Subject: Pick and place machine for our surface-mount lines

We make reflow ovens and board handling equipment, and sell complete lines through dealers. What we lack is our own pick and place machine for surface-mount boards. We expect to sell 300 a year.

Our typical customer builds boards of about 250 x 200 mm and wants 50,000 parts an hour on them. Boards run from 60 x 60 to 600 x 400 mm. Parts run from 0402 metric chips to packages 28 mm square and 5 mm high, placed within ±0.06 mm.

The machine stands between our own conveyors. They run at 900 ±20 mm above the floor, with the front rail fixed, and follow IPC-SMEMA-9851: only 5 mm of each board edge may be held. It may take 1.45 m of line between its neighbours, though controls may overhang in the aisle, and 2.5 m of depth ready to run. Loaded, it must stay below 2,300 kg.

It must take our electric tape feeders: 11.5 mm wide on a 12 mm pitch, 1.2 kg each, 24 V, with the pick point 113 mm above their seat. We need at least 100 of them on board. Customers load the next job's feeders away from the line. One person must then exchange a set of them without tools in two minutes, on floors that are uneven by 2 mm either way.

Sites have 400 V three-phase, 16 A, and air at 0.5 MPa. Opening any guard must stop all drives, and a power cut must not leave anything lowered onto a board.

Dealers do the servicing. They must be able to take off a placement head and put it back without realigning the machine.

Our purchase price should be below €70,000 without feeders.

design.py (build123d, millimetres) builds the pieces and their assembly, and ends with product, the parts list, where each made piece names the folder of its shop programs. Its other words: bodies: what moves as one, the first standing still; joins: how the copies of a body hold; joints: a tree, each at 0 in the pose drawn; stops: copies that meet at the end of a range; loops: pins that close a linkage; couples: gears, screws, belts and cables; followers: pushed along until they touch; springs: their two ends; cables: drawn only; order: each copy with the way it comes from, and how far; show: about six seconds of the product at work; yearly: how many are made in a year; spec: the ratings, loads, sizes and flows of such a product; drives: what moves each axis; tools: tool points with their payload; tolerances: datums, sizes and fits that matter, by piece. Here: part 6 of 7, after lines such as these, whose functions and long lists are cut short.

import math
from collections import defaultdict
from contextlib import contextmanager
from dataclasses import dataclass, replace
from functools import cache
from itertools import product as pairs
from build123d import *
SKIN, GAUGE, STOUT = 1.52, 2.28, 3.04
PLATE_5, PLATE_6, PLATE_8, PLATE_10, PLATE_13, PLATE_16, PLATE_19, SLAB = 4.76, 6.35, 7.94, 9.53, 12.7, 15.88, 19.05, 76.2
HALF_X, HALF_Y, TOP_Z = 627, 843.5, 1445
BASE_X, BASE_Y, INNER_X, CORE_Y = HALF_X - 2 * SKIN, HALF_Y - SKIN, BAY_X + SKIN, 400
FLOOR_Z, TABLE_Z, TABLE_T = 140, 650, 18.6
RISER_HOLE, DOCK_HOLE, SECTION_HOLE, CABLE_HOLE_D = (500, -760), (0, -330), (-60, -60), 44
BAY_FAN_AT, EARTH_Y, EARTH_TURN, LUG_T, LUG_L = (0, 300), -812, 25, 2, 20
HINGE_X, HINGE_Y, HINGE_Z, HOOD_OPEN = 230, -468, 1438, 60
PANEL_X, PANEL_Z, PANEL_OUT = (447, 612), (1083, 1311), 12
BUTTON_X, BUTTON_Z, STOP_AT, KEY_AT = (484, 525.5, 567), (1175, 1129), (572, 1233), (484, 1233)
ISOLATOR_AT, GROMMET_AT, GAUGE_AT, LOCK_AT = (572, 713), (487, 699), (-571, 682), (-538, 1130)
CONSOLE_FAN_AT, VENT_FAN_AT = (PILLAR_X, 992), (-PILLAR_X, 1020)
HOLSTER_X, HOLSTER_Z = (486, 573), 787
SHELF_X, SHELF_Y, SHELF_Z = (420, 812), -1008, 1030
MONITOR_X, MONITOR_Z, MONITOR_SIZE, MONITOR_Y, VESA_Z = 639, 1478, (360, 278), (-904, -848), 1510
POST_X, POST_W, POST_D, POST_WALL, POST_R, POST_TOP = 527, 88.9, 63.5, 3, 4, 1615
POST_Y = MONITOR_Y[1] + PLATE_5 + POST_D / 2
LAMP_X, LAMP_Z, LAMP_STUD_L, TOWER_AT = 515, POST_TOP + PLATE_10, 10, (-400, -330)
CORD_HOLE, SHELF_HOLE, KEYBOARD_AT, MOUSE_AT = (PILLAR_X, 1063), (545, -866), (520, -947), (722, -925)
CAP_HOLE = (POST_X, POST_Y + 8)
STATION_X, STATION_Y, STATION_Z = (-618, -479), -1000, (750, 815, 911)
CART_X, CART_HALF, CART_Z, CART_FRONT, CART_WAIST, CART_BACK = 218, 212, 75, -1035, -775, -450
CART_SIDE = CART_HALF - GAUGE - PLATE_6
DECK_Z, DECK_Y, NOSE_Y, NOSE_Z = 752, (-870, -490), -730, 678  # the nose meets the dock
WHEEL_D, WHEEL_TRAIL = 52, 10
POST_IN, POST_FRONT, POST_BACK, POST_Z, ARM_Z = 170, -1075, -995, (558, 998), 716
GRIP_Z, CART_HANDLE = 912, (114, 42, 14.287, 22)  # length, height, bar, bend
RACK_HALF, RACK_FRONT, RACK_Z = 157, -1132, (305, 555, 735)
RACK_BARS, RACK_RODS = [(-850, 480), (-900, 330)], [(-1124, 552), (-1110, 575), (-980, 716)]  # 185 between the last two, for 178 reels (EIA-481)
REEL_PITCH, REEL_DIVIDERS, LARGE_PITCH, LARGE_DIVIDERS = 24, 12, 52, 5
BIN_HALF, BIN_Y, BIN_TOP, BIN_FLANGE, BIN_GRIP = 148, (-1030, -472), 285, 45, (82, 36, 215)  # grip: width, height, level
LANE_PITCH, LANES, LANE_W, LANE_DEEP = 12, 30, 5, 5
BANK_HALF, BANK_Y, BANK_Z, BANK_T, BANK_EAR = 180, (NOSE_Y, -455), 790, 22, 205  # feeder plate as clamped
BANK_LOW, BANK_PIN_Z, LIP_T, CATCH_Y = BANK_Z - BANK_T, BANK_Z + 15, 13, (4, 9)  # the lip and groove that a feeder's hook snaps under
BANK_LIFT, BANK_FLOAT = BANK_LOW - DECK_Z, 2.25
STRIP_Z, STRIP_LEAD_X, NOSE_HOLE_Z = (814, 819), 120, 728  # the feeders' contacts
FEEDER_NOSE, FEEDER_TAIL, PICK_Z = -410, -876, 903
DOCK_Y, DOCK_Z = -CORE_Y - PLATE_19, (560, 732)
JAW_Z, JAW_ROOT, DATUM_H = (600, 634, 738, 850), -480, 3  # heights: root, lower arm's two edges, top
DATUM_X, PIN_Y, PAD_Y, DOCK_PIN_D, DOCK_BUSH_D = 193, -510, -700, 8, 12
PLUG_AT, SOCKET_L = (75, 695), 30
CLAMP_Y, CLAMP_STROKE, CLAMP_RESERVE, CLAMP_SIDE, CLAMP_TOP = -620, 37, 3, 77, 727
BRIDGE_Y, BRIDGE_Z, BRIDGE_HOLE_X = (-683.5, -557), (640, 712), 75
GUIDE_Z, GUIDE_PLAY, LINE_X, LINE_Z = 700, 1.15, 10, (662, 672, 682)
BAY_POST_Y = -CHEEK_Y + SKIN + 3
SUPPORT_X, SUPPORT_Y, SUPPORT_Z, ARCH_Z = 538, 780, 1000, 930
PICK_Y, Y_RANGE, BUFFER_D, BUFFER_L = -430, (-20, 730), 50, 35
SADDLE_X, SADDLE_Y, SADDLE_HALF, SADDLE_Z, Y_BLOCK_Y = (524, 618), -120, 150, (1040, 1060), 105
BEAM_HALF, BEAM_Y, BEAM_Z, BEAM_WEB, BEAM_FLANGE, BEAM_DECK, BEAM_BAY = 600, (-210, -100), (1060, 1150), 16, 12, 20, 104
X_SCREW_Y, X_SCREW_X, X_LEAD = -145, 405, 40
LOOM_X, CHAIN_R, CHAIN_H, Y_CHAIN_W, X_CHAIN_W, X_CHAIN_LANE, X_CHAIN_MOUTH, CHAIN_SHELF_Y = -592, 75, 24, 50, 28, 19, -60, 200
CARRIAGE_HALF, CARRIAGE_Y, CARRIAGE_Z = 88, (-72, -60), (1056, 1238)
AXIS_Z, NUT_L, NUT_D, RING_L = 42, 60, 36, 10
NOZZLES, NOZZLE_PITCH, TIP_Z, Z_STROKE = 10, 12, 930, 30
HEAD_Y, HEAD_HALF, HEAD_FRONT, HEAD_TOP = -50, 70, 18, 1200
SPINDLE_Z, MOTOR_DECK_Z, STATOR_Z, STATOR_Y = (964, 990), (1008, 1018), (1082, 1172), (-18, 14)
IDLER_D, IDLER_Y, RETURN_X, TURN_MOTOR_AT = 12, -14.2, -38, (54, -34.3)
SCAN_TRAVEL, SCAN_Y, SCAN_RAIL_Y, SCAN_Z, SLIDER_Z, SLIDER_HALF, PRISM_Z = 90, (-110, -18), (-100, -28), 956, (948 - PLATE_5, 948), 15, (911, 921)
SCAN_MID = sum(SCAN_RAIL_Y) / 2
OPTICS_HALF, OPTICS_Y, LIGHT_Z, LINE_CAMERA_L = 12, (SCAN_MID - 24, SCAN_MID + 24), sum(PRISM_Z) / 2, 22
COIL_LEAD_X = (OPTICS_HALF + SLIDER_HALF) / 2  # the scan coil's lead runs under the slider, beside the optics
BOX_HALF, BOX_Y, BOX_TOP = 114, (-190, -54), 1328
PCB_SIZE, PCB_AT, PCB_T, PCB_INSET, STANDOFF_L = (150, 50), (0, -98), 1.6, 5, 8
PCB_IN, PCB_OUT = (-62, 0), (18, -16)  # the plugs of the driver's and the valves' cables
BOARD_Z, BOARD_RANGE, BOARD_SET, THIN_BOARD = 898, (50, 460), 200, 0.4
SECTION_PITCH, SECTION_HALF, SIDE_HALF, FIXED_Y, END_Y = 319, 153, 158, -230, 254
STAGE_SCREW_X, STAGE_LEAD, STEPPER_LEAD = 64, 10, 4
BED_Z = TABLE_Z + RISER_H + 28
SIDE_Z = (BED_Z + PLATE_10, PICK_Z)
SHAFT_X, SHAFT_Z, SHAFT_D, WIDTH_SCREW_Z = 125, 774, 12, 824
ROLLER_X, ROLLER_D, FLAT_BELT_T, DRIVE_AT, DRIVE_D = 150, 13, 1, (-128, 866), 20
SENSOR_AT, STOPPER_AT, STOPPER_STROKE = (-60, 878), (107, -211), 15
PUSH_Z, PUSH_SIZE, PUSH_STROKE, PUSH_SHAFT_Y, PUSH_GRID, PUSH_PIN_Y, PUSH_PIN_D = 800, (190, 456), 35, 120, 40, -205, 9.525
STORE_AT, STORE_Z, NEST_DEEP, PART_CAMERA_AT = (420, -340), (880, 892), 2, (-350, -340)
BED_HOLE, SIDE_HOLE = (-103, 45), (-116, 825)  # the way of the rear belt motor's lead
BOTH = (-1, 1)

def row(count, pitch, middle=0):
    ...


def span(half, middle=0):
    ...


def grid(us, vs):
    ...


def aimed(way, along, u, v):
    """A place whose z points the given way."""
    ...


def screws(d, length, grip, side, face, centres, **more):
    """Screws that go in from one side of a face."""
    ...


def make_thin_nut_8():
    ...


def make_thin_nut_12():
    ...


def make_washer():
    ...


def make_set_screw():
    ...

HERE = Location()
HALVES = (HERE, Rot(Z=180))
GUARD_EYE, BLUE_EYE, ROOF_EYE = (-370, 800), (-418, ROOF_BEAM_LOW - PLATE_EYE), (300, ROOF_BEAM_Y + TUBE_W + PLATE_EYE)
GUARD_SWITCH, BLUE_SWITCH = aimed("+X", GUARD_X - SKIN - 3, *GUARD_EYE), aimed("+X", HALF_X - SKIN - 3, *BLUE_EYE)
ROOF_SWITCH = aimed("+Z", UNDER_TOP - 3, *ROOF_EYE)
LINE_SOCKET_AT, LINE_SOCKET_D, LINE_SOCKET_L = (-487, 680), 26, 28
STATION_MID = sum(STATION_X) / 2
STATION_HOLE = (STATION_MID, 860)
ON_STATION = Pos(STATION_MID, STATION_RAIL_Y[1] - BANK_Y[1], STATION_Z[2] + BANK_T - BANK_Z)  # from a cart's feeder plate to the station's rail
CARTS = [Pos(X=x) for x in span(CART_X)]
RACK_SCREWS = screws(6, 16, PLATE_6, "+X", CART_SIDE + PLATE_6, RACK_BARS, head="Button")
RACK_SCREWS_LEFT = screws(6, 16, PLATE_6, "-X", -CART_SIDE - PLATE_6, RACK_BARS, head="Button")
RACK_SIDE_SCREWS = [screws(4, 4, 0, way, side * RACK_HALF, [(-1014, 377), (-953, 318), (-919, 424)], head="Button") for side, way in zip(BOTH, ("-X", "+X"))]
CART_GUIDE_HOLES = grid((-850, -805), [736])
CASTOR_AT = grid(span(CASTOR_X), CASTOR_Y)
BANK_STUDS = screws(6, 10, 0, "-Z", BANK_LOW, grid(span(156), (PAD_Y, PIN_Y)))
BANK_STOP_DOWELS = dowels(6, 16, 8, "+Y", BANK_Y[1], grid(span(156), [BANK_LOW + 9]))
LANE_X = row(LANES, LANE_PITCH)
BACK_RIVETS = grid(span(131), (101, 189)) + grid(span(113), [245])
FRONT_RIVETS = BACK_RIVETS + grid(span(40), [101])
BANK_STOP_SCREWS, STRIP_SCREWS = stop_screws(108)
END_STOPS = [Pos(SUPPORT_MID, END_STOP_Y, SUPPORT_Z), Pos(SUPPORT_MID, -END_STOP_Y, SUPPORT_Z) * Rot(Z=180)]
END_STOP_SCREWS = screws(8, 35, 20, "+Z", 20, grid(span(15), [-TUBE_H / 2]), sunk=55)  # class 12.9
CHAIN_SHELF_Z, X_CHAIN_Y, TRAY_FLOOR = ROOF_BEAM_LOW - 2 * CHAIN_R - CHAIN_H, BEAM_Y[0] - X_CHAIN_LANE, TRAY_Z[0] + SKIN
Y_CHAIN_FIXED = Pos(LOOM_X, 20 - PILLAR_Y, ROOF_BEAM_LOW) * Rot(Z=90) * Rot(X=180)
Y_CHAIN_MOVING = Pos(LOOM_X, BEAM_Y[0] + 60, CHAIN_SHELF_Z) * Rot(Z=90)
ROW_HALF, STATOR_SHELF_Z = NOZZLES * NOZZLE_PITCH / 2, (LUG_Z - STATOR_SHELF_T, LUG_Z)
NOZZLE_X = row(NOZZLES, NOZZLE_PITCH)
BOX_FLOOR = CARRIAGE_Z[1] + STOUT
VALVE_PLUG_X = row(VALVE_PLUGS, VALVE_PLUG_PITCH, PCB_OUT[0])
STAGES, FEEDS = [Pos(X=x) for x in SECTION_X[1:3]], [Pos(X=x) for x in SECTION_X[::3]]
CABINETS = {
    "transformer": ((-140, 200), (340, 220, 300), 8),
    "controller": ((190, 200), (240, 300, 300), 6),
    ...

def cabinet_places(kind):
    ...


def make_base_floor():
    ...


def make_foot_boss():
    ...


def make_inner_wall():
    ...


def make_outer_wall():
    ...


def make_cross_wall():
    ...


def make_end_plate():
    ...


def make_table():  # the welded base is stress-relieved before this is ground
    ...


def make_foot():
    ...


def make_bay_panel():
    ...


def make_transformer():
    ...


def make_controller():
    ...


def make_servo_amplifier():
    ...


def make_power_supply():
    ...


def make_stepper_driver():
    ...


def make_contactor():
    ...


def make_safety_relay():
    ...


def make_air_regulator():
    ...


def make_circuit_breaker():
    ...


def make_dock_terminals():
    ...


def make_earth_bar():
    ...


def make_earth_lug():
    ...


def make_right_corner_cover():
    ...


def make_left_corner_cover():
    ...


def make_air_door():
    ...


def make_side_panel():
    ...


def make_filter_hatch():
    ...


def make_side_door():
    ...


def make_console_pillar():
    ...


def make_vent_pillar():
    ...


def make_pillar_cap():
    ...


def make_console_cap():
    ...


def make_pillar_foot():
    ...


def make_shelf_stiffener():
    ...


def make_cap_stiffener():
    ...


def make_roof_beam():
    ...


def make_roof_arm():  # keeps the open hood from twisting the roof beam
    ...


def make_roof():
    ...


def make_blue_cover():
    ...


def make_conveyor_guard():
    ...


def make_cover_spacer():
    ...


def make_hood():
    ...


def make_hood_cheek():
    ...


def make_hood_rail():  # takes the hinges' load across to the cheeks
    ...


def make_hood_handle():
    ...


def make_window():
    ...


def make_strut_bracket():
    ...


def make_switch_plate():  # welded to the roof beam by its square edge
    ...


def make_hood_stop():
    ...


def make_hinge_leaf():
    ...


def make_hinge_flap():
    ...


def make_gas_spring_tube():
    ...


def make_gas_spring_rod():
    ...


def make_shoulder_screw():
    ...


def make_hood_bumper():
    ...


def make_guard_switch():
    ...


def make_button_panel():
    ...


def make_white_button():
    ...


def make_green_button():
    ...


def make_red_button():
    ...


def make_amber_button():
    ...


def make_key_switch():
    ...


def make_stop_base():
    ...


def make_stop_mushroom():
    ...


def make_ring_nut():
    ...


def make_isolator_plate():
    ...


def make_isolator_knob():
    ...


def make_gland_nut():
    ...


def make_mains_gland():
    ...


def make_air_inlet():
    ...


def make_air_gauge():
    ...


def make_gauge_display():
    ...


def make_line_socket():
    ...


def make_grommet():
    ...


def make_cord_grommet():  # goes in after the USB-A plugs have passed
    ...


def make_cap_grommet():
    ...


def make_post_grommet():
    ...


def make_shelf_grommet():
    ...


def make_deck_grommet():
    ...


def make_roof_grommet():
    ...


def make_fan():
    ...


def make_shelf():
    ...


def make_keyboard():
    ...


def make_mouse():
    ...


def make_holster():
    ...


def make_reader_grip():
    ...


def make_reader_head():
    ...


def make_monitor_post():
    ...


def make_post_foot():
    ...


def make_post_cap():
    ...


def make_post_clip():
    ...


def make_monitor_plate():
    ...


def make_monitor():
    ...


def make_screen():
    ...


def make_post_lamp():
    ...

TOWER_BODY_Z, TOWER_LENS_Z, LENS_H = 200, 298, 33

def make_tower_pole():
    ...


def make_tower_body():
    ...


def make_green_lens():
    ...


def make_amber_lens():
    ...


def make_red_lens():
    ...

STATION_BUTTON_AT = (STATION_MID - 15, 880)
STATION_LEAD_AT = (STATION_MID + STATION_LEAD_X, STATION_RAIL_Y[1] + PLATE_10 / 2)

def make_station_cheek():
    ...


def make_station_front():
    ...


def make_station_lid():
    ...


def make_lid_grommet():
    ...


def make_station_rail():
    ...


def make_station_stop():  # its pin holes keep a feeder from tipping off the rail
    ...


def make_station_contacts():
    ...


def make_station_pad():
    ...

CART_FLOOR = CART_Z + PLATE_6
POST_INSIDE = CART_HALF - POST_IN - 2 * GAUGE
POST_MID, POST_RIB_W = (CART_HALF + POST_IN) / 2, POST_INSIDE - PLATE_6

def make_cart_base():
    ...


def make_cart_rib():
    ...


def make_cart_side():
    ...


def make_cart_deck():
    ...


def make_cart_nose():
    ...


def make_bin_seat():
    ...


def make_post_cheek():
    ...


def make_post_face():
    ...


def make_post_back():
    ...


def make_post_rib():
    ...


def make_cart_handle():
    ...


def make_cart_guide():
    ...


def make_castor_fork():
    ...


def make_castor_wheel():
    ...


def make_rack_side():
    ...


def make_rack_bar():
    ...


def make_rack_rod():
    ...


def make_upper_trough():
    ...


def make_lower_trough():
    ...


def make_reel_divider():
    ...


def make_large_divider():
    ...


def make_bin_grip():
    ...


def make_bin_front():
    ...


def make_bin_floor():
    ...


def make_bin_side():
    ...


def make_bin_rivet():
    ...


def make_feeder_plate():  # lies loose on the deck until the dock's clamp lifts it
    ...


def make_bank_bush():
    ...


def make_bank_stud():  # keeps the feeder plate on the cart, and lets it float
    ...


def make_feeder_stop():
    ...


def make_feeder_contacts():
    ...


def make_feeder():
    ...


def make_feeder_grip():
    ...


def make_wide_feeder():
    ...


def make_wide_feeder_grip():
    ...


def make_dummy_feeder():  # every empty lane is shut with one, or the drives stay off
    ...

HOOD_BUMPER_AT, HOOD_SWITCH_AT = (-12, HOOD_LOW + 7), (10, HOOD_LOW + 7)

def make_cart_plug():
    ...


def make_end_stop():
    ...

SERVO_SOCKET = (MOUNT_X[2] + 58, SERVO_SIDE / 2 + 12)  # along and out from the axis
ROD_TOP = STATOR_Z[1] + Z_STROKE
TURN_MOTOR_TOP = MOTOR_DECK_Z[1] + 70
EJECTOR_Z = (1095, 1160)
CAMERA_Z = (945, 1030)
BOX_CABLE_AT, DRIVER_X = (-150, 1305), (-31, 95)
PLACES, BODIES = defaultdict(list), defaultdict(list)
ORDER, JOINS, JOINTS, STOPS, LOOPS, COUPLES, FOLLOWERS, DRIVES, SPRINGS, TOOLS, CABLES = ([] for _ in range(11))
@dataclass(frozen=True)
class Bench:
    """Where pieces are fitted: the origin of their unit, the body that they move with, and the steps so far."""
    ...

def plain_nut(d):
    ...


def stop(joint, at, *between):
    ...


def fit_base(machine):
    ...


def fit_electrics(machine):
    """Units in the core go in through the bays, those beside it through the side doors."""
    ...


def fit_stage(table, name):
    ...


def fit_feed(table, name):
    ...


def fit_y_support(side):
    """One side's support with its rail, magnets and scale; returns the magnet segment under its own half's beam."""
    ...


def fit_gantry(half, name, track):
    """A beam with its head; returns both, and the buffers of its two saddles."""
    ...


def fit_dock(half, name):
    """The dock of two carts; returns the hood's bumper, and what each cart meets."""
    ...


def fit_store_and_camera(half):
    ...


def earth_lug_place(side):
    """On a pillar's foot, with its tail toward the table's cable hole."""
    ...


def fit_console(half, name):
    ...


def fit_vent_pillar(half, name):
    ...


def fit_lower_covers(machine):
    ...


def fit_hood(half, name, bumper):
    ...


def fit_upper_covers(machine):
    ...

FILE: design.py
def fit_cart_frame(cart):
    base = cart.put(make_cart_base, "+Z")
    cart.put(make_cart_rib, "-Z", *[Pos(X=x) for x in span(80)], weld=base)
    cart.put(make_bin_seat, "+Z", weld=base)
    sides = cart.put(make_cart_side, "+Z", Pos(X=-CART_SIDE - PLATE_6), Pos(X=CART_SIDE), weld=base)
    nose = cart.put(make_cart_nose, "+Z", travel=80, weld=sides)
    deck = cart.put(make_cart_deck, "+Z", weld=[*sides, nose])
    for side, plate, outward, inward in zip(BOTH, sides, ("-X", "+X"), ("+X", "-X")):
        post, cheek_x = cart.on(Pos(X=side * POST_MID)), side * (POST_INSIDE + GAUGE) / 2
        cheek = post.put(make_post_cheek, outward, Pos(X=cheek_x), weld=plate)
        strips = [post.put(make, inward, weld=cheek) for make in (make_post_face, make_post_back)]
        rib = post.put(make_post_rib, inward, Pos(X=-side * PLATE_6 / 2), weld=plate)
        post.put(make_post_cheek, inward, Pos(X=-cheek_x), weld=[*strips, rib])
        post.put(make_cart_handle, "-Y", aimed("-Y", POST_FRONT, 0, GRIP_Z) * Rot(Z=90), weld=strips[0])
    return base, nose, deck


def fit_reel_rack(rack):
    left = rack.put(make_rack_side, "+Z", Pos(X=GAUGE / 2 - RACK_HALF))
    across = [rack.put(make, "+X", weld=left) for make in (make_lower_trough, make_upper_trough)]
    for make, trough, xs in ((make_large_divider, across[0], row(LARGE_DIVIDERS, LARGE_PITCH)), (make_reel_divider, across[1], row(REEL_DIVIDERS, REEL_PITCH))):
        for x in xs:
            rack.put(make, "+X", Pos(X=x), travel=2 * RACK_HALF, weld=trough)
    right = rack.put(make_rack_side, "+X", Pos(X=RACK_HALF - GAUGE / 2), weld=across)
    for make, spots in ((make_rack_rod, RACK_RODS), (make_rack_bar, RACK_BARS)):
        rack.put(make, "+X", *[Pos(0, *at) for at in spots], travel=2 * CART_HALF, weld=[left, right])
    rack.screw(*RACK_SIDE_SCREWS)

def fit_bank(cart, name, lanes, wide_lanes):
    """The feeder plate with all that it carries; returns the plate."""
    bank = cart.on(body=name)
    with bank.aside(name, "+Z") as bench:
        plate = bench.put(make_feeder_plate, "+Z")
        bench.put(make_bank_bush, "+Z", *[Pos(x, PIN_Y, BANK_Z) for x in span(DATUM_X)], press=plate)
        bench.dowel(plate, BANK_STOP_DOWELS)
        bench.put(make_feeder_stop, "+Y")
        bench.put(make_feeder_contacts, "+Z")
        bench.screw(BANK_STOP_SCREWS, STRIP_SCREWS)
    bank.put(make_bank_stud, "-Z", *BANK_STUDS.places, travel=50)
    empty = sorted(set(range(LANES)) - {*lanes, *[lane + k for lane in wide_lanes for k in (-1, 0, 1)]})
    for parts, taken in (((make_feeder, make_feeder_grip), lanes), ((make_wide_feeder, make_wide_feeder_grip), wide_lanes), ((make_dummy_feeder,), empty)):
        for lane in taken:
            JOINS.append([bank.on(Pos(X=LANE_X[lane])).unit([(0, -20, 0), (0, 0, 250)], *parts)[0], plate, "snap"])
    return plate


def fit_cart(half, name, place, dock, lanes, wide_lanes=()):
    (jaw, pin, clamp, ram), bank = dock, name + " bank"
    with half.on(place, name).aside(name, "-Y", 700, aside={ram: [0, 0, -CLAMP_STROKE]}) as cart:  # it rolls in with its feeder plate down on the deck
        base, nose, deck = fit_cart_frame(cart)
        for k, at in enumerate(CASTOR_AT, 1):
            wheel, castor = f"{name} wheel {k}", cart.on(Pos(*at))
            castor.step([castor.lay(make_castor_fork), castor.lay(make_castor_wheel, Pos(0, -WHEEL_TRAIL, WHEEL_D / 2), wheel)], "-Z", 25)
            castor.put(plain_nut(10), [(0, 0, 20), (0, math.copysign(100, at[1] - CART_WAIST), 0)], Pos(Z=CART_FLOOR))
            castor.joint(wheel, "hinge", wheel, (0, -WHEEL_TRAIL, WHEEL_D / 2), "+X")
        with cart.aside(name + " rack", "-Y", 350) as rack:
            fit_reel_rack(rack)
        cart.screw(RACK_SCREWS, RACK_SCREWS_LEFT)
        for side, way in zip(BOTH, ("-X", "+X")):
            face = side * (CART_SIDE + PLATE_6 + STOUT)
            cart.put(make_cart_guide, way, Pos(X=face - side * STOUT / 2))
            cart.screw(screws(5, 10, STOUT, way, face, CART_GUIDE_HOLES, head="Button"))
        with cart.aside(name + " bin", "-Y", 600) as bin_:
            floor = bin_.put(make_bin_floor, "+Z")
            bin_.put(make_bin_side, "+Z", *[Pos(Y=sum(BIN_Y) / 2) * turn for turn in HALVES], travel=220)
            bin_.put(make_bin_grip, "-Y", snap=bin_.put(make_bin_front, "-Y"))
            bin_.put(make_bin_rivet, "-Y", *[aimed("-Y", BIN_Y[0], *at) for at in FRONT_RIVETS], travel=10)
            bin_.put(make_bin_rivet, "+Y", *[aimed("+Y", BIN_Y[1], *at) for at in BACK_RIVETS], travel=10)
        JOINS.append([floor, base, "rests"])
        cart.put(make_deck_grommet, "+Y", aimed("+Y", NOSE_Y, STRIP_LEAD_X, NOSE_HOLE_Z), travel=15, snap=nose)
        cart.put(make_cart_plug, "+Y", aimed("+Y", NOSE_Y, *PLUG_AT))
        cart.put(make_thin_nut_12, [(0, -15, 0), (0, 0, -60), (0, 400, 0)], aimed("-Y", NOSE_Y - PLATE_10, *PLUG_AT))
        plate = fit_bank(cart, bank, lanes, wide_lanes)
    half.on(place).joint(name, "slide", name, (0, NOSE_Y, GUIDE_Z), "-Y", (0, 400), comes_out=True, after={clamp: -CLAMP_STROKE})
    half.on(place, name).joint(bank, "slide", bank, (0, CLAMP_Y, BANK_LOW), "+Z", (-BANK_LIFT, 0))
    FOLLOWERS.append({"joint": bank, "between": [plate, ram], "toward": -1})
    stop(name, 0, nose, jaw)
    stop(bank, -BANK_LIFT, plate, deck)
    stop(bank, 0, plate, pin)
    stop(clamp, 0, ram, plate)


def fit_machine():
    machine = Bench(HERE, "frame", ORDER)
    halves = {name: machine.on(half) for name, half in zip(("front", "rear"), HALVES)}
    fit_base(machine)
    fit_electrics(machine)
    sections = {name: fit_stage(machine.on(place), name) for name, place in zip(("stage 1", "stage 2"), STAGES)}
    sections |= {name: fit_feed(machine.on(place), name) for name, place in zip(("entry", "exit"), FEEDS)}
    tracks = [fit_y_support(half) for half in halves.values()]
    docks = {name: fit_dock(half, name) for name, half in halves.items()}
    for half in halves.values():
        fit_store_and_camera(half)
    gantries = {name: fit_gantry(half, name, track) for (name, half), track in zip(halves.items(), tracks)}
    for (name, half), other in zip(halves.items(), ("rear", "front")):
        ends = half.put(make_end_stop, "+Z", *END_STOPS)
        half.screw(END_STOP_SCREWS.at(*END_STOPS))
        own, opposite = gantries[name][2], gantries[other][2]
        stop(name + " Y", Y_RANGE[0], own[0][0], ends[0])
        stop(name + " Y", Y_RANGE[1], own[0][1], opposite[1][1])
    fit_lower_covers(machine)
    shelves = {name: fit_console(half, name) for name, half in halves.items()}
    for name, half in halves.items():
        fit_vent_pillar(half, name)
    for name, half in halves.items():
        fit_hood(half, name, docks[name][0])
        half.put(make_keyboard, "+Z", Pos(*KEYBOARD_AT, SHELF_Z), travel=30, rests=shelves[name])
        half.put(make_mouse, "+Z", Pos(*MOUSE_AT, SHELF_Z), rests=shelves[name])
    fit_upper_covers(machine)
    loads = {"front": ((range(15, 27), (3, 8, 12)), (range(3, 27),)), "rear": ((range(12, 18),), (range(3, 13),))}
    for name, half in halves.items():
        for side, place, dock, lanes in zip(("left", "right"), CARTS, docks[name][1], loads[name]):
            fit_cart(half, f"{name} {side} cart", place, dock, *lanes)
    wire_supply(*halves.values())
    for k, (name, half) in enumerate(halves.items()):
        wire_gantry(half, *gantries[name][:2], k)
        wire_head(gantries[name][1], name)
        wire_dock(half, name)
        wire_pillars(half, name)
    for name, place in zip(sections, STAGES + FEEDS):
        wire_section(machine.on(place), *sections[name])
    for half in halves.values():
        wire_covers(half)


# ---------------------------------------------------------------- cables and air lines

CORD, AIR, EARTH, LINKS = "black rubber", "#3f8fd0 plastic", "#7fb02c plastic", "black plastic"
BEND = 3.3  # radius of a cable's bends, in diameters
BREAKOUT = 15  # how far from its terminals a loom's cores part
DUCT_Z, DUCT_X = 505, 380
TAKEN = defaultdict(float)  # how much of each terminal strip is in use


def cable(d, *legs, finish=CORD):
    """A leg runs straight from corner to corner; between two legs the cable hangs free and flexes."""
    through = []
    for leg in legs:
        corners = [corner for _, corner in leg]
        ways = [(b - a).normalized() for a, b in zip(corners, corners[1:])]
        points = [(corners[0], ways[0])]
        for corner, before, after in zip(corners[1:], ways, ways[1:]):
            back = BEND * d * math.tan(math.radians(before.get_angle(after)) / 2)
            points += [(corner - before * back, before), (corner + after * back, after)] if back > 0.5 else []
        through += [[leg[0][0], [round(v, 2) for v in at], [round(v, 3) for v in way]] for at, way in points + [(corners[-1], ways[-1])]]
    CABLES.append({"d": d, "finish": finish, "through": through})


def terminal(d, kind, copy=0):
    """The next free place on a unit's terminal strip, as the end of a cable that comes down to it."""
    _, (length, _, height), _ = CABINETS[kind]
    line, along = divmod(TAKEN[kind, copy], length - 28)
    TAKEN[kind, copy] += d + 1
    return [("frame", cabinet_places(kind)[copy].position + Vector(along + d / 2 + 8 - length / 2, 6 * (line % 3 - 1), height))]


def in_base(start, end):
    """Join two upright legs by a level run in the base, through the inner walls' windows."""
    a, b, count = start[-1][1], end[0][1], len(CABLES)
    level, lane = DUCT_Z + 6 * (count % 7), 40 + 9 * (count % 11)
    gates = [[(p.X, lane), (math.copysign(DUCT_X, p.X), lane)] if abs(p.X) > INNER_X else [] for p in (a, b)]
    between = [] if all(gates) and a.X * b.X > 0 else gates[0] + gates[1][::-1]
    if not between and math.dist((a.X, a.Y), (b.X, b.Y)) < 90 and a.Z < level < b.Z:
        return start + [("frame", Vector(a.X, a.Y, level - 90)), ("frame", Vector(b.X, b.Y, level + 50))] + end
    return start + [("frame", Vector(x, y, level)) for x, y in [(a.X, a.Y), *between, (b.X, b.Y)]] + end


def feed(d, source, leg, *legs, finish=CORD):
    """A cable from a unit in the base, whose first leg starts upright."""
    cable(d, in_base(terminal(d, *source), leg), *legs, finish=finish)


BREAKERS, TRANSFORMER, CONTROLLER, SUPPLY, STEPPERS, SAFETY, VALVES, TERMINALS, EARTH_BAR = (
    (kind,) for kind in ("breakers", "transformer", "controller", "supply", "stepper driver", "safety relay", "regulator", "terminals", "earth bar"))


def wire_supply(front, rear):
    (x, y), (side, z), inside = RISER_HOLE, ISOLATOR_AT, 24 - HALF_Y
    cord = rear.run((side, -1100, 6), (side, -920, 6), (side, -920, z), (side, -794, z), (x - 9, -794, z), (x - 9, y - 8, TABLE_Z + 8), (x - 9, y - 8, TABLE_Z - 20))
    cable(10, in_base(cord, front.run((x - 9, y - 11, TABLE_Z - 70), (x - 9, y - 11, z + 5), (x + 15, inside, z + 5), (side - 9, inside, z + 5))))
    feed(10, BREAKERS, front.run((x - 14, y, TABLE_Z - 70), (x - 14, y, z + 75), (side, inside, z + 75), (side, inside, z + 10)))
    chain = [TRANSFORMER, ("contactor", 0), ("contactor", 1), ("amplifier", 0), ("amplifier", 1)]
    motor_rail = [SUPPLY, *chain[1:3], STEPPERS]
    links = [(11, pair) for pair in (*zip(chain, chain[1:]), (TRANSFORMER, SUPPLY))] + [(10, (BREAKERS, TRANSFORMER))]
    links += [(8, pair) for pair in (*zip(motor_rail, motor_rail[1:]), (SUPPLY, TERMINALS))] + [(7, (SUPPLY, CONTROLLER))]
    links += [(3, (SAFETY, unit)) for unit in (*chain[1:3], SUPPLY, VALVES)]
    links += [(5, (CONTROLLER, unit)) for unit in (*chain[3:], STEPPERS, SAFETY, VALVES, TERMINALS)] + [(5, (SAFETY, TERMINALS))]
    for d, (source, unit) in links:
        feed(d, source, terminal(d, *unit))
    for unit in (BREAKERS, TRANSFORMER, SUPPLY, *chain[3:]):
        feed(4, EARTH_BAR, terminal(4, *unit), finish=EARTH)


def wire_gantry(half, beam, head, amplifier):
    """Eight lines rise in the vent pillar and cross to the beam in the Y chain; three go on to the head in the X chain."""
    (x, y), back, floor, mid = (-RISER_HOLE[0], RISER_HOLE[1]), BEAM_Y[0], TRAY_FLOOR + 4.5, CHAIN_H / 2
    coil_end, reader_end, (hole_y, hole_z) = SADDLE_Y - SADDLE_HALF + 10, SADDLE_Y - 18, BOX_CABLE_AT
    (_, fixed_y, roof), (_, moving_y, shelf), low, high = Y_CHAIN_FIXED.position, Y_CHAIN_MOVING.position, TRAY_FLOOR + mid, TRAY_FLOOR + mid + 2 * CHAIN_R
    motors, bundle = ("amplifier", amplifier), list(zip(grid((-8, 0, 8), (-8, 0, 8)), grid(row(4, 9), (9.5, 17.5))))

    def line(d, source, corners, *legs, finish=CORD):
        (a, b), (across, up) = bundle.pop()
        rise = half.run((x + a, y + b, TABLE_Z), (x + a, y + b, roof - up), (LOOM_X + across, y + 130, roof - up), (LOOM_X + across, fixed_y, roof - up))
        feed(d, source, rise, beam.run((LOOM_X + across, moving_y, shelf + up), (LOOM_X + across, corners[0][1], shelf + up), *corners), *legs, finish=finish)

    def tray(lane, end, z=floor):
        return [(LOOM_X + 10, back - lane, z), (end, back - lane, z)]

    (along, out), servo_z = SERVO_SOCKET, BEAM_Z[1] + AXIS_Z
    line(8, motors, [*tray(37.5, X_SCREW_X + along), (X_SCREW_X + along, back - 37.5, servo_z), (X_SCREW_X + along, X_SCREW_Y - out, servo_z)])
    for side in BOTH:
        for d, lane, (across, end, z) in ((6, 45, (SADDLE_X[1] - 9, coil_end, SUPPORT_Z + 24)), (4, 50.5, (SADDLE_X[0] + 5, reader_end, SUPPORT_Z - 8))):
            over = tray(lane, across) if side > 0 else [(LOOM_X, back - lane, floor + 50)]
            line(d, motors, [*over, (side * across, coil_end - 26, floor - 45), (side * across, coil_end - 26, z), (side * across, end, z)])
    lanes, turn = row(3, 6.5, X_CHAIN_LANE), -BOX_HALF - 26
    for source, lane, step in ((SUPPLY, lanes[1], 4), (CONTROLLER, lanes[2], -4)):
        into_box = head.run((X_CHAIN_MOUTH, back - lane, high), (turn + step, back - lane, high), (turn + step, hole_y - step, hole_z), (DRIVER_X[0], hole_y - step, hole_z))
        line(6, source, tray(lane, X_CHAIN_MOUTH, low), into_box)
    lane, port = back - lanes[0], (STATOR_Y[1] + 21, EJECTOR_Z[0] + 20)
    to_ejectors = head.run((X_CHAIN_MOUTH, lane, high), (turn + 10, lane, high), (turn + 10, BOX_Y[0] + 30, high - 10), (turn + 10, port[0], high - 10), (turn + 10, *port),
                           (1 - ROW_HALF, *port))
    line(6, VALVES, tray(lanes[0], X_CHAIN_MOUTH, low), to_ejectors, finish=AIR)
    for across in span(Y_CHAIN_W / 2 - 12):  # the chains' links
        cable(17, half.run((LOOM_X + across, fixed_y, roof - mid), (LOOM_X + across, fixed_y + 10, roof - mid)),
              beam.run((LOOM_X + across, moving_y + 10, shelf + mid), (LOOM_X + across, moving_y, shelf + mid)), finish=LINKS)
    cable(17, beam.run((X_CHAIN_MOUTH, X_CHAIN_Y, low), (X_CHAIN_MOUTH + 10, X_CHAIN_Y, low)), head.run((X_CHAIN_MOUTH + 10, X_CHAIN_Y, high), (X_CHAIN_MOUTH, X_CHAIN_Y, high)), finish=LINKS)


def wire_head(head, name):
    (hole_y, z), outside, port_y = BOX_CABLE_AT, BOX_HALF + 22, STATOR_Y[1] + 21
    bundle, board_top = grid(row(4, 4.4), row(4, 4.4)), BOX_FLOOR + STANDOFF_L + PCB_T + 7

    def lead(d, x, y, *corners, legs=()):
        a, b = bundle.pop()
        cable(d, head.run((DRIVER_X[1], hole_y + a, z + b), (outside + a, hole_y + a, z + b), (outside + a, y, z + b), (x, y, z + b), *corners), *legs)

    for k, x in enumerate(NOZZLE_X, 1):
        lead(2.5, x, STATOR_Y[0] + 6, (x, STATOR_Y[0] + 6, STATOR_Z[1]))
        union = head.on(body=f"{name} nozzle {k}").run((x, 0, ROD_TOP + 23), (x, 0, ROD_TOP + 18))
        cable(3, head.run((x, port_y, EJECTOR_Z[1] - 3.5), (x, port_y, ROD_TOP + 23)), union, finish=AIR)
    for side in BOTH:
        x, y, level = side * (TURN_MOTOR_AT[0] + 13), TURN_MOTOR_AT[1], TURN_MOTOR_TOP - 12
        lead(4, x + side * 16, y, (x + side * 16, y, level), (x, y, level))
    lead(3, ROW_HALF + 20, port_y - 6, (ROW_HALF + 20, port_y - 6, EJECTOR_Z[0] + 20), (ROW_HALF - 1, port_y - 6, EJECTOR_Z[0] + 20))  # the ten vacuum sensors
    lead(4, HEAD_HALF + 13, 0, (HEAD_HALF + 13, 0, CAMERA_Z[1]))
    slider, down, behind = head.on(Pos(X=-SCAN_TRAVEL), name + " scanner"), CARRIAGE_HALF + 4, SCAN_Y[0]
    to_camera = [(0, y, LIGHT_Z) for y in (behind - 12, OPTICS_Y[0] - LINE_CAMERA_L)]
    to_coil = [(COIL_LEAD_X, y, SLIDER_Z[0] - 6) for y in (behind - 12, SCAN_MID)] + [(COIL_LEAD_X, SCAN_MID, SLIDER_Z[1])]
    for d, y, x, end in ((3, -38, 0, to_camera), (2.5, -32, 8, to_coil)):
        level = SPINDLE_Z[1] + x
        lead(d, down, y, (down, y, level), (down, -80, level), (x, -80, level), (x, behind - 12, level), legs=[slider.run(*end)])
    inlet, outlet = ((x, PCB_AT[1] + y) for x, y in (PCB_IN, PCB_OUT))
    cable(3, head.run((-20, hole_y + 18, z - 20), (-20, inlet[1], z - 20), (*inlet, z - 20), (*inlet, board_top)))
    cable(5, head.run((*outlet, board_top), (*outlet, z), (DRIVER_X[1] - 20, PCB_AT[1], z), (outside + 12, PCB_AT[1], z), (outside + 12, port_y, z), (ROW_HALF + 30, port_y, z - 40),
                      (ROW_HALF + 30, port_y, EJECTOR_Z[1] - 20), (ROW_HALF - 1, port_y, EJECTOR_Z[1] - 20)))
    for x in VALVE_PLUG_X[::2]:  # its cores fan out to the outer plugs
        cable(3, head.run((*outlet, board_top), (*outlet, board_top + BREAKOUT), (x, outlet[1], board_top + BREAKOUT), (x, outlet[1], board_top)))


def wire_section(table, fixed, moving):
    """Each lead comes up through the table and loops to the underside of the bed."""
    bed, (hole_x, hole_y), under, behind = table.on(body=fixed.body), SECTION_HOLE, BED_Z - 14, FIXED_Y - 27
    lanes = row(6, 5, hole_x)[::-1]

    def lead(source, way, *legs, finish=CORD):
        x = lanes.pop()
        rise = table.run((x, hole_y, TABLE_Z - 40), (x, hole_y, TABLE_Z + 6), (x, hole_y + 30, TABLE_Z + 6))
        feed(4, source, rise, bed.run((x, hole_y, under), *way(x)), *legs, finish=finish)

    (bed_x, bed_y), (side_x, side_z), (motor_x, motor_z) = BED_HOLE, SIDE_HOLE, DRIVE_AT
    lead(STEPPERS, lambda x: [(x, -150, under), (bed_x, -150, under), (bed_x, bed_y, under), (bed_x, bed_y, SIDE_Z[0] + 5), (bed_x, hole_y, SIDE_Z[0] + 5)],
         moving.run((side_x, -30, side_z), (side_x, 25, side_z), (side_x, 25, motor_z - 17.5)))
    lead(STEPPERS, lambda x: [(x, behind, under), (x, behind, motor_z - 10), (motor_x + 17.5, behind, motor_z - 10)])
    lead(CONTROLLER, lambda x: [(x, behind, under), (x, behind, PUSH_Z), (SENSOR_AT[0], behind - 14, SENSOR_AT[1] - 35), (SENSOR_AT[0], behind - 14, SENSOR_AT[1]),
                                (SENSOR_AT[0], FIXED_Y - 24, SENSOR_AT[1])])
    lead(STEPPERS, lambda x: [(x, behind, under), (x, behind, WIDTH_SCREW_Z), (SHAFT_X - 21, behind, WIDTH_SCREW_Z)])
    if fixed.body != "frame":
        lead(STEPPERS, lambda x: [(x, -100, under), (0, -100, under - 20), (0, -21, under - 20)])
        lead(VALVES, lambda x: [(x, behind, under), (x, behind, SHAFT_Z), (80, behind, SHAFT_Z), (80, STOPPER_AT[1], SHAFT_Z), (STOPPER_AT[0] - 6.5, STOPPER_AT[1], SHAFT_Z)], finish=AIR)
        side, y, z = math.copysign(1, table.origin.position.X), DOCK_HOLE[1] + 10, TABLE_Z + AXIS_Z
        start = 6 * side - table.origin.position.X
        feed(8, ("amplifier", int(side > 0)), table.run((start, y, TABLE_Z), (start, y, z), (STAGE_SCREW_X - side * SERVO_SOCKET[1], y, z)))


def wire_dock(half, name):
    """Each cart's lines pass the dock beam beside the centre wall, go under the inner jaw, and come up in the clamp's bridge."""
    (_, y), lane, (plug_x, plug_z), stop_y = DOCK_HOLE, 15 - CORE_Y, PLUG_AT, BANK_Y[1] + PLATE_10 / 2
    for side, hand, x in zip(BOTH, ("left", "right"), span(CART_X)):
        def to_bridge(k, hole_x, hole_y, top):
            across, rise, fall, under, cross = side * LINE_X, y - 2 - 6 * k, DOCK_Y - 18 - 7 * k, JAW_Z[1] - 22 + 7 * k, JAW_ROOT - 20 - 8 * k
            return [(across, rise, TABLE_Z - 40), (across, rise, LINE_Z[k]), (across, fall, LINE_Z[k]), (across, fall, under), (across, cross, under), (hole_x, cross, under),
                    (hole_x, hole_y, under), (hole_x, hole_y, top)]

        for k, port_z in enumerate((BRIDGE_Z[0] + 20, CLAMP_TOP - 10)):
            hole_x, port_y = x - side * (BRIDGE_HOLE_X - 8), CLAMP_Y + 8 - 7 * k
            feed(4, VALVES, half.run(*to_bridge(k, hole_x, port_y, port_z), (x - side * CLAMP_SIDE / 2, port_y, port_z)), finish=AIR)
        feed(5, TERMINALS, half.run(*to_bridge(2, x + plug_x, CLAMP_Y - 5, plug_z), (x + plug_x, BRIDGE_Y[0] + PLATE_19, plug_z)))
        cart, behind = half.on(Pos(X=x), f"{name} {hand} cart"), NOSE_Y - 42
        cable(5, cart.run((plug_x, NOSE_Y - PLATE_19, plug_z), (plug_x, behind, plug_z), (STRIP_LEAD_X, behind, NOSE_HOLE_Z), (STRIP_LEAD_X, PIN_Y, NOSE_HOLE_Z)),
              cart.on(body=cart.body + " bank").run((STRIP_LEAD_X, stop_y, BANK_LOW), (STRIP_LEAD_X, stop_y, STRIP_Z[0])))
    feed(5, CONTROLLER, half.run((*PART_CAMERA_AT, TABLE_Z)))
    feed(3, TERMINALS, half.run((BAY_FAN_AT[0], 20 - CORE_Y, BAY_FAN_AT[1] + 60)))
    (x, z), beside = HOOD_SWITCH_AT, PLATE_5 / 2 + 2
    feed(3, SAFETY, half.run((0, y - 12, TABLE_Z - 40), (0, y - 12, TABLE_Z + 16), (beside, lane - 8, TABLE_Z + 16), (beside, lane - 8, DECK_Z + 15), (beside, -520, DECK_Z + 15),
                             (x, BAY_POST_Y + 70, z), (x, BAY_POST_Y + 34, z)))


def wire_pillars(half, name):
    (x, y), contact, cord_x, cord_z = RISER_HOLE, 38 - HALF_Y, *CORD_HOLE
    bundles = {1: [(2, -15), (9, -11), (15, -5), (16, 3), (11, 11), (3, 16), (-6, 15), (3, 0), (4, 7)], -1: [(7, -17), (17, 0), (-17, 0), (0, 17), (0, -17), (-17, 7), (17, -7)]}

    def up(side, d, source, z, *corners, finish=CORD):
        a, b = bundles[side].pop()
        feed(d, source, half.run((side * x + a, y + b, TABLE_Z), (side * x + a, y + b, z), *corners), finish=finish)

    def to_fitting(side, d, source, at, back, finish=CORD):
        up(side, d, source, at[1], (at[0], back + 4 * d, at[1]), (at[0], back, at[1]), finish=finish)

    to_fitting(1, 4, SAFETY, STOP_AT, contact - PANEL_OUT)
    loom, tails = (BUTTON_X[1], BUTTON_Z[0]), (contact - PANEL_OUT, contact - PANEL_OUT + BREAKOUT)
    to_fitting(1, 6, CONTROLLER, loom, tails[0])
    for at in (*grid(BUTTON_X, BUTTON_Z), KEY_AT):  # its cores fan out to the other buttons and the key
        if at != loom:
            cable(2.5, half.run(*[(loom[0], v, loom[1]) for v in tails], *[(at[0], v, at[1]) for v in tails[::-1]]))
    for side, (fan_x, fan_z) in ((1, CONSOLE_FAN_AT), (-1, VENT_FAN_AT)):
        up(side, 3, TERMINALS, fan_z - 100, (fan_x, 14 - HALF_Y, fan_z - 100), (fan_x, 14 - HALF_Y, fan_z - 60))
        feed(3, EARTH_BAR, half.on(earth_lug_place(side)).run((0, 48, -40), (0, 48, LUG_T + 0.5), (0, LUG_L, LUG_T + 0.5)), finish=EARTH)
    post, far = CAP_HOLE, MONITOR_X + 90
    up(1, 6, CONTROLLER, TOP_Z - 120, (*post, TOP_Z - 60), (*post, VESA_Z), (POST_X + 30, POST_Y, VESA_Z), (far, POST_Y, VESA_Z), (far, MONITOR_Y[1], VESA_Z))
    up(1, 3, CONTROLLER, TOP_Z - 120, (post[0] - 7, post[1], TOP_Z - 60), (post[0] - 7, post[1], VESA_Z), (LAMP_X, POST_Y, POST_TOP - 40), (LAMP_X, POST_Y, LAMP_Z - LAMP_STUD_L))
    through, (key_x, key_y), (mouse_x, mouse_y) = (y - 40, -HALF_Y - 19), KEYBOARD_AT, MOUSE_AT
    up(1, 3, CONTROLLER, cord_z, *[(cord_x - 3, v, cord_z) for v in through], (key_x - 20, through[1], SHELF_Z + 8), (key_x - 40, key_y + 68, SHELF_Z + 8))
    up(1, 3, CONTROLLER, cord_z + 3, *[(cord_x + 1, v, cord_z + 3) for v in through], (cord_x + 60, through[1], SHELF_Z + 6), (mouse_x, through[1], SHELF_Z + 6), (mouse_x, mouse_y + 50, SHELF_Z + 6))
    to_fitting(-1, 3, SAFETY, LOCK_AT, contact)
    d, back = (4, contact) if name == "front" else (8, contact - 24)  # to the gauge, or from the inlet
    to_fitting(-1, d, VALVES, GAUGE_AT, back, finish=AIR)
    if name == "front":
        (hole_x, hole_y), tail = SHELF_HOLE, (HOLSTER_X[0], -HALF_Y - 30)
        loop = [(hole_x, hole_y, SHELF_Z - 40), (hole_x - 1, hole_y - 32, 880), (hole_x + 25, hole_y - 15, 480), (hole_x + 5, hole_y, 320), (495, hole_y, 269), (455, hole_y, 320),
                (448, hole_y, 560), (*tail, HOLSTER_Z - 40), (*tail, HOLSTER_Z + 8)]  # the reader's cord hangs down the pillar
        up(1, 4, CONTROLLER, cord_z - 2, (cord_x + 2, through[0], cord_z - 2), (cord_x + 2, hole_y + 4, cord_z - 2), (hole_x, hole_y, SHELF_Z + 8), *loop)
        up(-1, 5, CONTROLLER, TOP_Z - 50, (-x + 20, TOWER_AT[1], TOP_Z - 50), (*TOWER_AT, TOP_Z - 50), (*TOWER_AT, TOP_Z + TOWER_BODY_Z))
        (left, right), level, (button_x, button_z) = span(1.6, STATION_MID), STATION_HOLE[1], STATION_BUTTON_AT
        up(-1, 3, CONTROLLER, level, (left, y - 40, level), (left, STATION_Y + 110, level), (button_x, STATION_Y + 65, button_z), (button_x, STATION_Y + 38, button_z))
        up(-1, 3, TERMINALS, level, (right, y - 40, level), (right, -HALF_Y - 18, level), (*STATION_LEAD_AT, level), (*STATION_LEAD_AT, STRIP_Z[0] + ON_STATION.position.Z))
        to_fitting(-1, 3, CONTROLLER, (GAUGE_AT[0], GAUGE_AT[1] + 7), contact)


def wire_covers(half):
    """The cover switches' leads pass the table behind the console's lines; the line socket's rises in the vent pillar."""
    (x, y), (guard_y, guard_z), (blue_y, blue_z), (roof_x, roof_y) = RISER_HOLE, GUARD_EYE, BLUE_EYE, ROOF_EYE
    low, level, (socket_x, socket_z) = TABLE_Z + 12, blue_z - 12, LINE_SOCKET_AT
    feed(3, TERMINALS, half.run((x - 14, y + 12, TABLE_Z - 40), (x - 14, y + 12, low), (x - 14, guard_y - 40, low), (x + 20, guard_y, low), (x + 20, guard_y, guard_z),
                                (GUARD_SWITCH.position.X - 34, guard_y, guard_z)))
    feed(3, TERMINALS, half.run((x - 7, y + 5, TABLE_Z), (x - 7, y + 5, blue_z), (x + 65, blue_y, blue_z), (BLUE_SWITCH.position.X - 34, blue_y, blue_z)))
    feed(3, TERMINALS, half.run((x - 10.5, y + 8.5, TABLE_Z), (x - 10.5, y + 8.5, level), (x - 30, -365, level), (roof_x, roof_y, level),
                                (roof_x, roof_y, ROOF_SWITCH.position.Z - 34)))
    feed(5, CONTROLLER, half.run((socket_x, y - 13, TABLE_Z), (socket_x, y - 13, socket_z), (socket_x, LINE_SOCKET_L - HALF_Y, socket_z)))


def lifts(numbers, depth):
    return {f"{name} lift {k}": depth for name in ("front", "rear") for k in numbers}


def both(**moves):
    return {f"{name} {joint.replace('_', ' ')}": value for name in ("front", "rear") for joint, value in moves.items()}


ALL_TEN, PICK, PLACE, CLAMPED = range(1, NOZZLES + 1), PICK_Z - TIP_Z, PICK_Z + 1 - TIP_Z, PUSH_STROKE + THIN_BOARD - PCB_T
BELTS_RUN = {f"{name} {side} belt": 1440 for name in ("entry", "stage 1", "stage 2", "exit") for side in ("front", "rear")}
SHOW = [
    {"move": BELTS_RUN | both(hood=HOOD_OPEN), "seconds": 1},
    {"move": {"stage 1 shift": -100, "stage 2 shift": 100, "stage 1 push-up": CLAMPED, "stage 2 push-up": CLAMPED} | lifts(ALL_TEN, PICK), "seconds": 0.7},
    {"move": lifts(ALL_TEN, 0), "seconds": 0.3},
    {"move": {"front Y": 200, "rear Y": 440} | both(X=20, scan=2 * SCAN_TRAVEL, turn_1=90, turn_2=-90), "seconds": 1},
    {"move": lifts(ALL_TEN[::2], PLACE), "seconds": 0.3},
    {"move": lifts(ALL_TEN[::2], 0), "seconds": 0.3},
    {"move": {"front Y": 140, "rear Y": 490} | both(X=80), "seconds": 0.4},
    {"move": lifts(ALL_TEN[1::2], PLACE), "seconds": 0.3},
    {"move": lifts(ALL_TEN[1::2], 0), "seconds": 0.3},
    {"move": both(Y=0, X=-450, scan=0, turn_1=0, turn_2=0), "seconds": 1},
    {"move": {"stage 1 shift": 0, "stage 2 shift": 0, "stage 1 push-up": 0, "stage 2 push-up": 0} | both(X=0, hood=0), "seconds": 1},
]

if __name__ == "__main__":
    fit_machine()
    assembly = Compound(children=[
        *[at * make_thin_nut_8() for at in PLACES["Thin nut M8x1"]],  # Thin nut M8x1
        *[at * make_thin_nut_12() for at in PLACES["Thin nut M12x1"]],  # Thin nut M12x1
        *[at * make_washer() for at in PLACES["Washer M4"]],  # Washer M4
        *[at * make_set_screw() for at in PLACES["Set screw M3x6"]],  # Set screw M3x6
        *[at * make_base_floor() for at in PLACES["Base floor"]],  # Base floor
        *[at * make_foot_boss() for at in PLACES["Foot boss"]],  # Foot boss
        *[at * make_inner_wall() for at in PLACES["Inner wall"]],  # Inner wall
        *[at * make_outer_wall() for at in PLACES["Outer wall"]],  # Outer wall
        *[at * make_cross_wall() for at in PLACES["Cross wall"]],  # Cross wall
        *[at * make_end_plate() for at in PLACES["End plate"]],  # End plate
        *[at * make_table() for at in PLACES["Table"]],  # Table
        *[at * make_foot() for at in PLACES["Foot"]],  # Foot
        *[at * make_bay_panel() for at in PLACES["Bay panel"]],  # Bay panel
        *[at * make_transformer() for at in PLACES["Transformer"]],  # Transformer
        *[at * make_controller() for at in PLACES["Controller"]],  # Controller
        *[at * make_servo_amplifier() for at in PLACES["Servo amplifier"]],  # Servo amplifier

        *[at * make_power_supply() for at in PLACES["Power supply"]],  # Power supply
        *[at * make_stepper_driver() for at in PLACES["Stepper driver"]],  # Stepper driver
        *[at * make_contactor() for at in PLACES["Contactor"]],  # Contactor
        *[at * make_safety_relay() for at in PLACES["Safety relay"]],  # Safety relay
        *[at * make_air_regulator() for at in PLACES["Air regulator"]],  # Air regulator
        *[at * make_circuit_breaker() for at in PLACES["Circuit breaker"]],  # Circuit breaker
        *[at * make_dock_terminals() for at in PLACES["Dock terminals"]],  # Dock terminals
        *[at * make_earth_bar() for at in PLACES["Earth bar"]],  # Earth bar
        *[at * make_earth_lug() for at in PLACES["Earth lug"]],  # Earth lug
        *[at * make_right_corner_cover() for at in PLACES["Right corner cover"]],  # Right corner cover
        *[at * make_left_corner_cover() for at in PLACES["Left corner cover"]],  # Left corner cover
        *[at * make_air_door() for at in PLACES["Air door"]],  # Air door
        *[at * make_side_panel() for at in PLACES["Side panel"]],  # Side panel
        *[at * make_filter_hatch() for at in PLACES["Filter hatch"]],  # Filter hatch
        *[at * make_side_door() for at in PLACES["Side door"]],  # Side door
        *[at * make_console_pillar() for at in PLACES["Console pillar"]],  # Console pillar
        *[at * make_vent_pillar() for at in PLACES["Vent pillar"]],  # Vent pillar
        *[at * make_pillar_cap() for at in PLACES["Pillar cap"]],  # Pillar cap
        *[at * make_console_cap() for at in PLACES["Console cap"]],  # Console cap
        *[at * make_pillar_foot() for at in PLACES["Pillar foot"]],  # Pillar foot
        *[at * make_shelf_stiffener() for at in PLACES["Shelf stiffener"]],  # Shelf stiffener
        *[at * make_cap_stiffener() for at in PLACES["Cap stiffener"]],  # Cap stiffener
        *[at * make_roof_beam() for at in PLACES["Roof beam"]],  # Roof beam
        *[at * make_roof_arm() for at in PLACES["Roof arm"]],  # Roof arm
        *[at * make_roof() for at in PLACES["Roof"]],  # Roof
        *[at * make_blue_cover() for at in PLACES["Blue cover"]],  # Blue cover
        *[at * make_conveyor_guard() for at in PLACES["Conveyor guard"]],  # Conveyor guard
        *[at * make_cover_spacer() for at in PLACES["Cover spacer"]],  # Cover spacer
        *[at * make_hood() for at in PLACES["Hood"]],  # Hood
        *[at * make_hood_cheek() for at in PLACES["Hood cheek"]],  # Hood cheek
        *[at * make_hood_rail() for at in PLACES["Hood rail"]],  # Hood rail
        *[at * make_hood_handle() for at in PLACES["Hood handle"]],  # Hood handle
        *[at * make_window() for at in PLACES["Window"]],  # Window
        *[at * make_strut_bracket() for at in PLACES["Strut bracket"]],  # Strut bracket
        *[at * make_switch_plate() for at in PLACES["Switch plate"]],  # Switch plate
        *[at * make_hood_stop() for at in PLACES["Hood stop"]],  # Hood stop
        *[at * make_hinge_leaf() for at in PLACES["Hinge leaf"]],  # Hinge leaf
        *[at * make_hinge_flap() for at in PLACES["Hinge flap"]],  # Hinge flap
        *[at * make_gas_spring_tube() for at in PLACES["Gas spring tube"]],  # Gas spring tube
        *[at * make_gas_spring_rod() for at in PLACES["Gas spring rod"]],  # Gas spring rod
        *[at * make_shoulder_screw() for at in PLACES["Shoulder screw"]],  # Shoulder screw
        *[at * make_hood_bumper() for at in PLACES["Hood bumper"]],  # Hood bumper
        *[at * make_guard_switch() for at in PLACES["Guard switch"]],  # Guard switch
        *[at * make_button_panel() for at in PLACES["Button panel"]],  # Button panel
        *[at * make_white_button() for at in PLACES["White button"]],  # White button
        *[at * make_green_button() for at in PLACES["Green button"]],  # Green button
        *[at * make_red_button() for at in PLACES["Red button"]],  # Red button
        *[at * make_amber_button() for at in PLACES["Amber button"]],  # Amber button
        *[at * make_key_switch() for at in PLACES["Key switch"]],  # Key switch
        *[at * make_stop_base() for at in PLACES["Stop base"]],  # Stop base
        *[at * make_stop_mushroom() for at in PLACES["Stop mushroom"]],  # Stop mushroom
        *[at * make_ring_nut() for at in PLACES["Ring nut"]],  # Ring nut
        *[at * make_isolator_plate() for at in PLACES["Isolator plate"]],  # Isolator plate
        *[at * make_isolator_knob() for at in PLACES["Isolator knob"]],  # Isolator knob
        *[at * make_gland_nut() for at in PLACES["Gland nut"]],  # Gland nut
        *[at * make_mains_gland() for at in PLACES["Mains gland"]],  # Mains gland
        *[at * make_air_inlet() for at in PLACES["Air inlet"]],  # Air inlet
        *[at * make_air_gauge() for at in PLACES["Air gauge"]],  # Air gauge
        *[at * make_gauge_display() for at in PLACES["Gauge display"]],  # Gauge display
        *[at * make_line_socket() for at in PLACES["Line socket"]],  # Line socket
        *[at * make_grommet() for at in PLACES["Grommet"]],  # Grommet
        *[at * make_cord_grommet() for at in PLACES["Cord grommet"]],  # Cord grommet
        *[at * make_cap_grommet() for at in PLACES["Cap grommet"]],  # Cap grommet
        *[at * make_post_grommet() for at in PLACES["Post grommet"]],  # Post grommet
        *[at * make_shelf_grommet() for at in PLACES["Shelf grommet"]],  # Shelf grommet
        *[at * make_deck_grommet() for at in PLACES["Deck grommet"]],  # Deck grommet
        *[at * make_roof_grommet() for at in PLACES["Roof grommet"]],  # Roof grommet
        *[at * make_fan() for at in PLACES["Fan"]],  # Fan
        *[at * make_shelf() for at in PLACES["Shelf"]],  # Shelf
        *[at * make_keyboard() for at in PLACES["Keyboard"]],  # Keyboard
        *[at * make_mouse() for at in PLACES["Mouse"]],  # Mouse
        *[at * make_holster() for at in PLACES["Holster"]],  # Holster
        *[at * make_reader_grip() for at in PLACES["Reader grip"]],  # Reader grip
        *[at * make_reader_head() for at in PLACES["Reader head"]],  # Reader head
        *[at * make_monitor_post() for at in PLACES["Monitor post"]],  # Monitor post
        *[at * make_post_foot() for at in PLACES["Post foot"]],  # Post foot
        *[at * make_post_cap() for at in PLACES["Post cap"]],  # Post cap
        *[at * make_post_clip() for at in PLACES["Post clip"]],  # Post clip
        *[at * make_monitor_plate() for at in PLACES["Monitor plate"]],  # Monitor plate
        *[at * make_monitor() for at in PLACES["Monitor"]],  # Monitor
        *[at * make_screen() for at in PLACES["Screen"]],  # Screen
        *[at * make_post_lamp() for at in PLACES["Post lamp"]],  # Post lamp
        *[at * make_tower_pole() for at in PLACES["Tower pole"]],  # Tower pole
        *[at * make_tower_body() for at in PLACES["Tower body"]],  # Tower body
        *[at * make_green_lens() for at in PLACES["Green lens"]],  # Green lens
        *[at * make_amber_lens() for at in PLACES["Amber lens"]],  # Amber lens
        *[at * make_red_lens() for at in PLACES["Red lens"]],  # Red lens
        *[at * make_station_cheek() for at in PLACES["Station cheek"]],  # Station cheek
        *[at * make_station_front() for at in PLACES["Station front"]],  # Station front
        *[at * make_station_lid() for at in PLACES["Station lid"]],  # Station lid
        *[at * make_lid_grommet() for at in PLACES["Lid grommet"]],  # Lid grommet
        *[at * make_station_rail() for at in PLACES["Station rail"]],  # Station rail
        *[at * make_station_stop() for at in PLACES["Station stop"]],  # Station stop
        *[at * make_station_contacts() for at in PLACES["Station contacts"]],  # Station contacts
        *[at * make_station_pad() for at in PLACES["Station pad"]],  # Station pad
        *[at * make_cart_base() for at in PLACES["Cart base"]],  # Cart base
        *[at * make_cart_rib() for at in PLACES["Cart rib"]],  # Cart rib
        *[at * make_cart_side() for at in PLACES["Cart side"]],  # Cart side
        *[at * make_cart_deck() for at in PLACES["Cart deck"]],  # Cart deck
        *[at * make_cart_nose() for at in PLACES["Cart nose"]],  # Cart nose
        *[at * make_bin_seat() for at in PLACES["Bin seat"]],  # Bin seat
        *[at * make_post_cheek() for at in PLACES["Post cheek"]],  # Post cheek
        *[at * make_post_face() for at in PLACES["Post face"]],  # Post face
        *[at * make_post_back() for at in PLACES["Post back"]],  # Post back
        *[at * make_post_rib() for at in PLACES["Post rib"]],  # Post rib
        *[at * make_cart_handle() for at in PLACES["Cart handle"]],  # Cart handle
        *[at * make_cart_guide() for at in PLACES["Cart guide"]],  # Cart guide
        *[at * make_castor_fork() for at in PLACES["Castor fork"]],  # Castor fork
        *[at * make_castor_wheel() for at in PLACES["Castor wheel"]],  # Castor wheel
        *[at * make_rack_side() for at in PLACES["Rack side"]],  # Rack side
        *[at * make_rack_bar() for at in PLACES["Rack bar"]],  # Rack bar
        *[at * make_rack_rod() for at in PLACES["Rack rod"]],  # Rack rod
        *[at * make_upper_trough() for at in PLACES["Upper trough"]],  # Upper trough
        *[at * make_lower_trough() for at in PLACES["Lower trough"]],  # Lower trough
        *[at * make_reel_divider() for at in PLACES["Reel divider"]],  # Reel divider
        *[at * make_large_divider() for at in PLACES["Large divider"]],  # Large divider
        *[at * make_bin_grip() for at in PLACES["Bin grip"]],  # Bin grip
        *[at * make_bin_front() for at in PLACES["Bin front"]],  # Bin front
        *[at * make_bin_floor() for at in PLACES["Bin floor"]],  # Bin floor
        *[at * make_bin_side() for at in PLACES["Bin side"]],  # Bin side
        *[at * make_bin_rivet() for at in PLACES["Bin rivet"]],  # Bin rivet
        *[at * make_feeder_plate() for at in PLACES["Feeder plate"]],  # Feeder plate
        *[at * make_bank_bush() for at in PLACES["Bank bush"]],  # Bank bush
        *[at * make_bank_stud() for at in PLACES["Bank stud"]],  # Bank stud
        *[at * make_feeder_stop() for at in PLACES["Feeder stop"]],  # Feeder stop
        *[at * make_feeder_contacts() for at in PLACES["Feeder contacts"]],  # Feeder contacts
        *[at * make_feeder() for at in PLACES["Feeder"]],  # Feeder
        *[at * make_feeder_grip() for at in PLACES["Feeder grip"]],  # Feeder grip
        *[at * make_wide_feeder() for at in PLACES["Wide feeder"]],  # Wide feeder
        *[at * make_wide_feeder_grip() for at in PLACES["Wide feeder grip"]],  # Wide feeder grip
        *[at * make_dummy_feeder() for at in PLACES["Dummy feeder"]],  # Dummy feeder
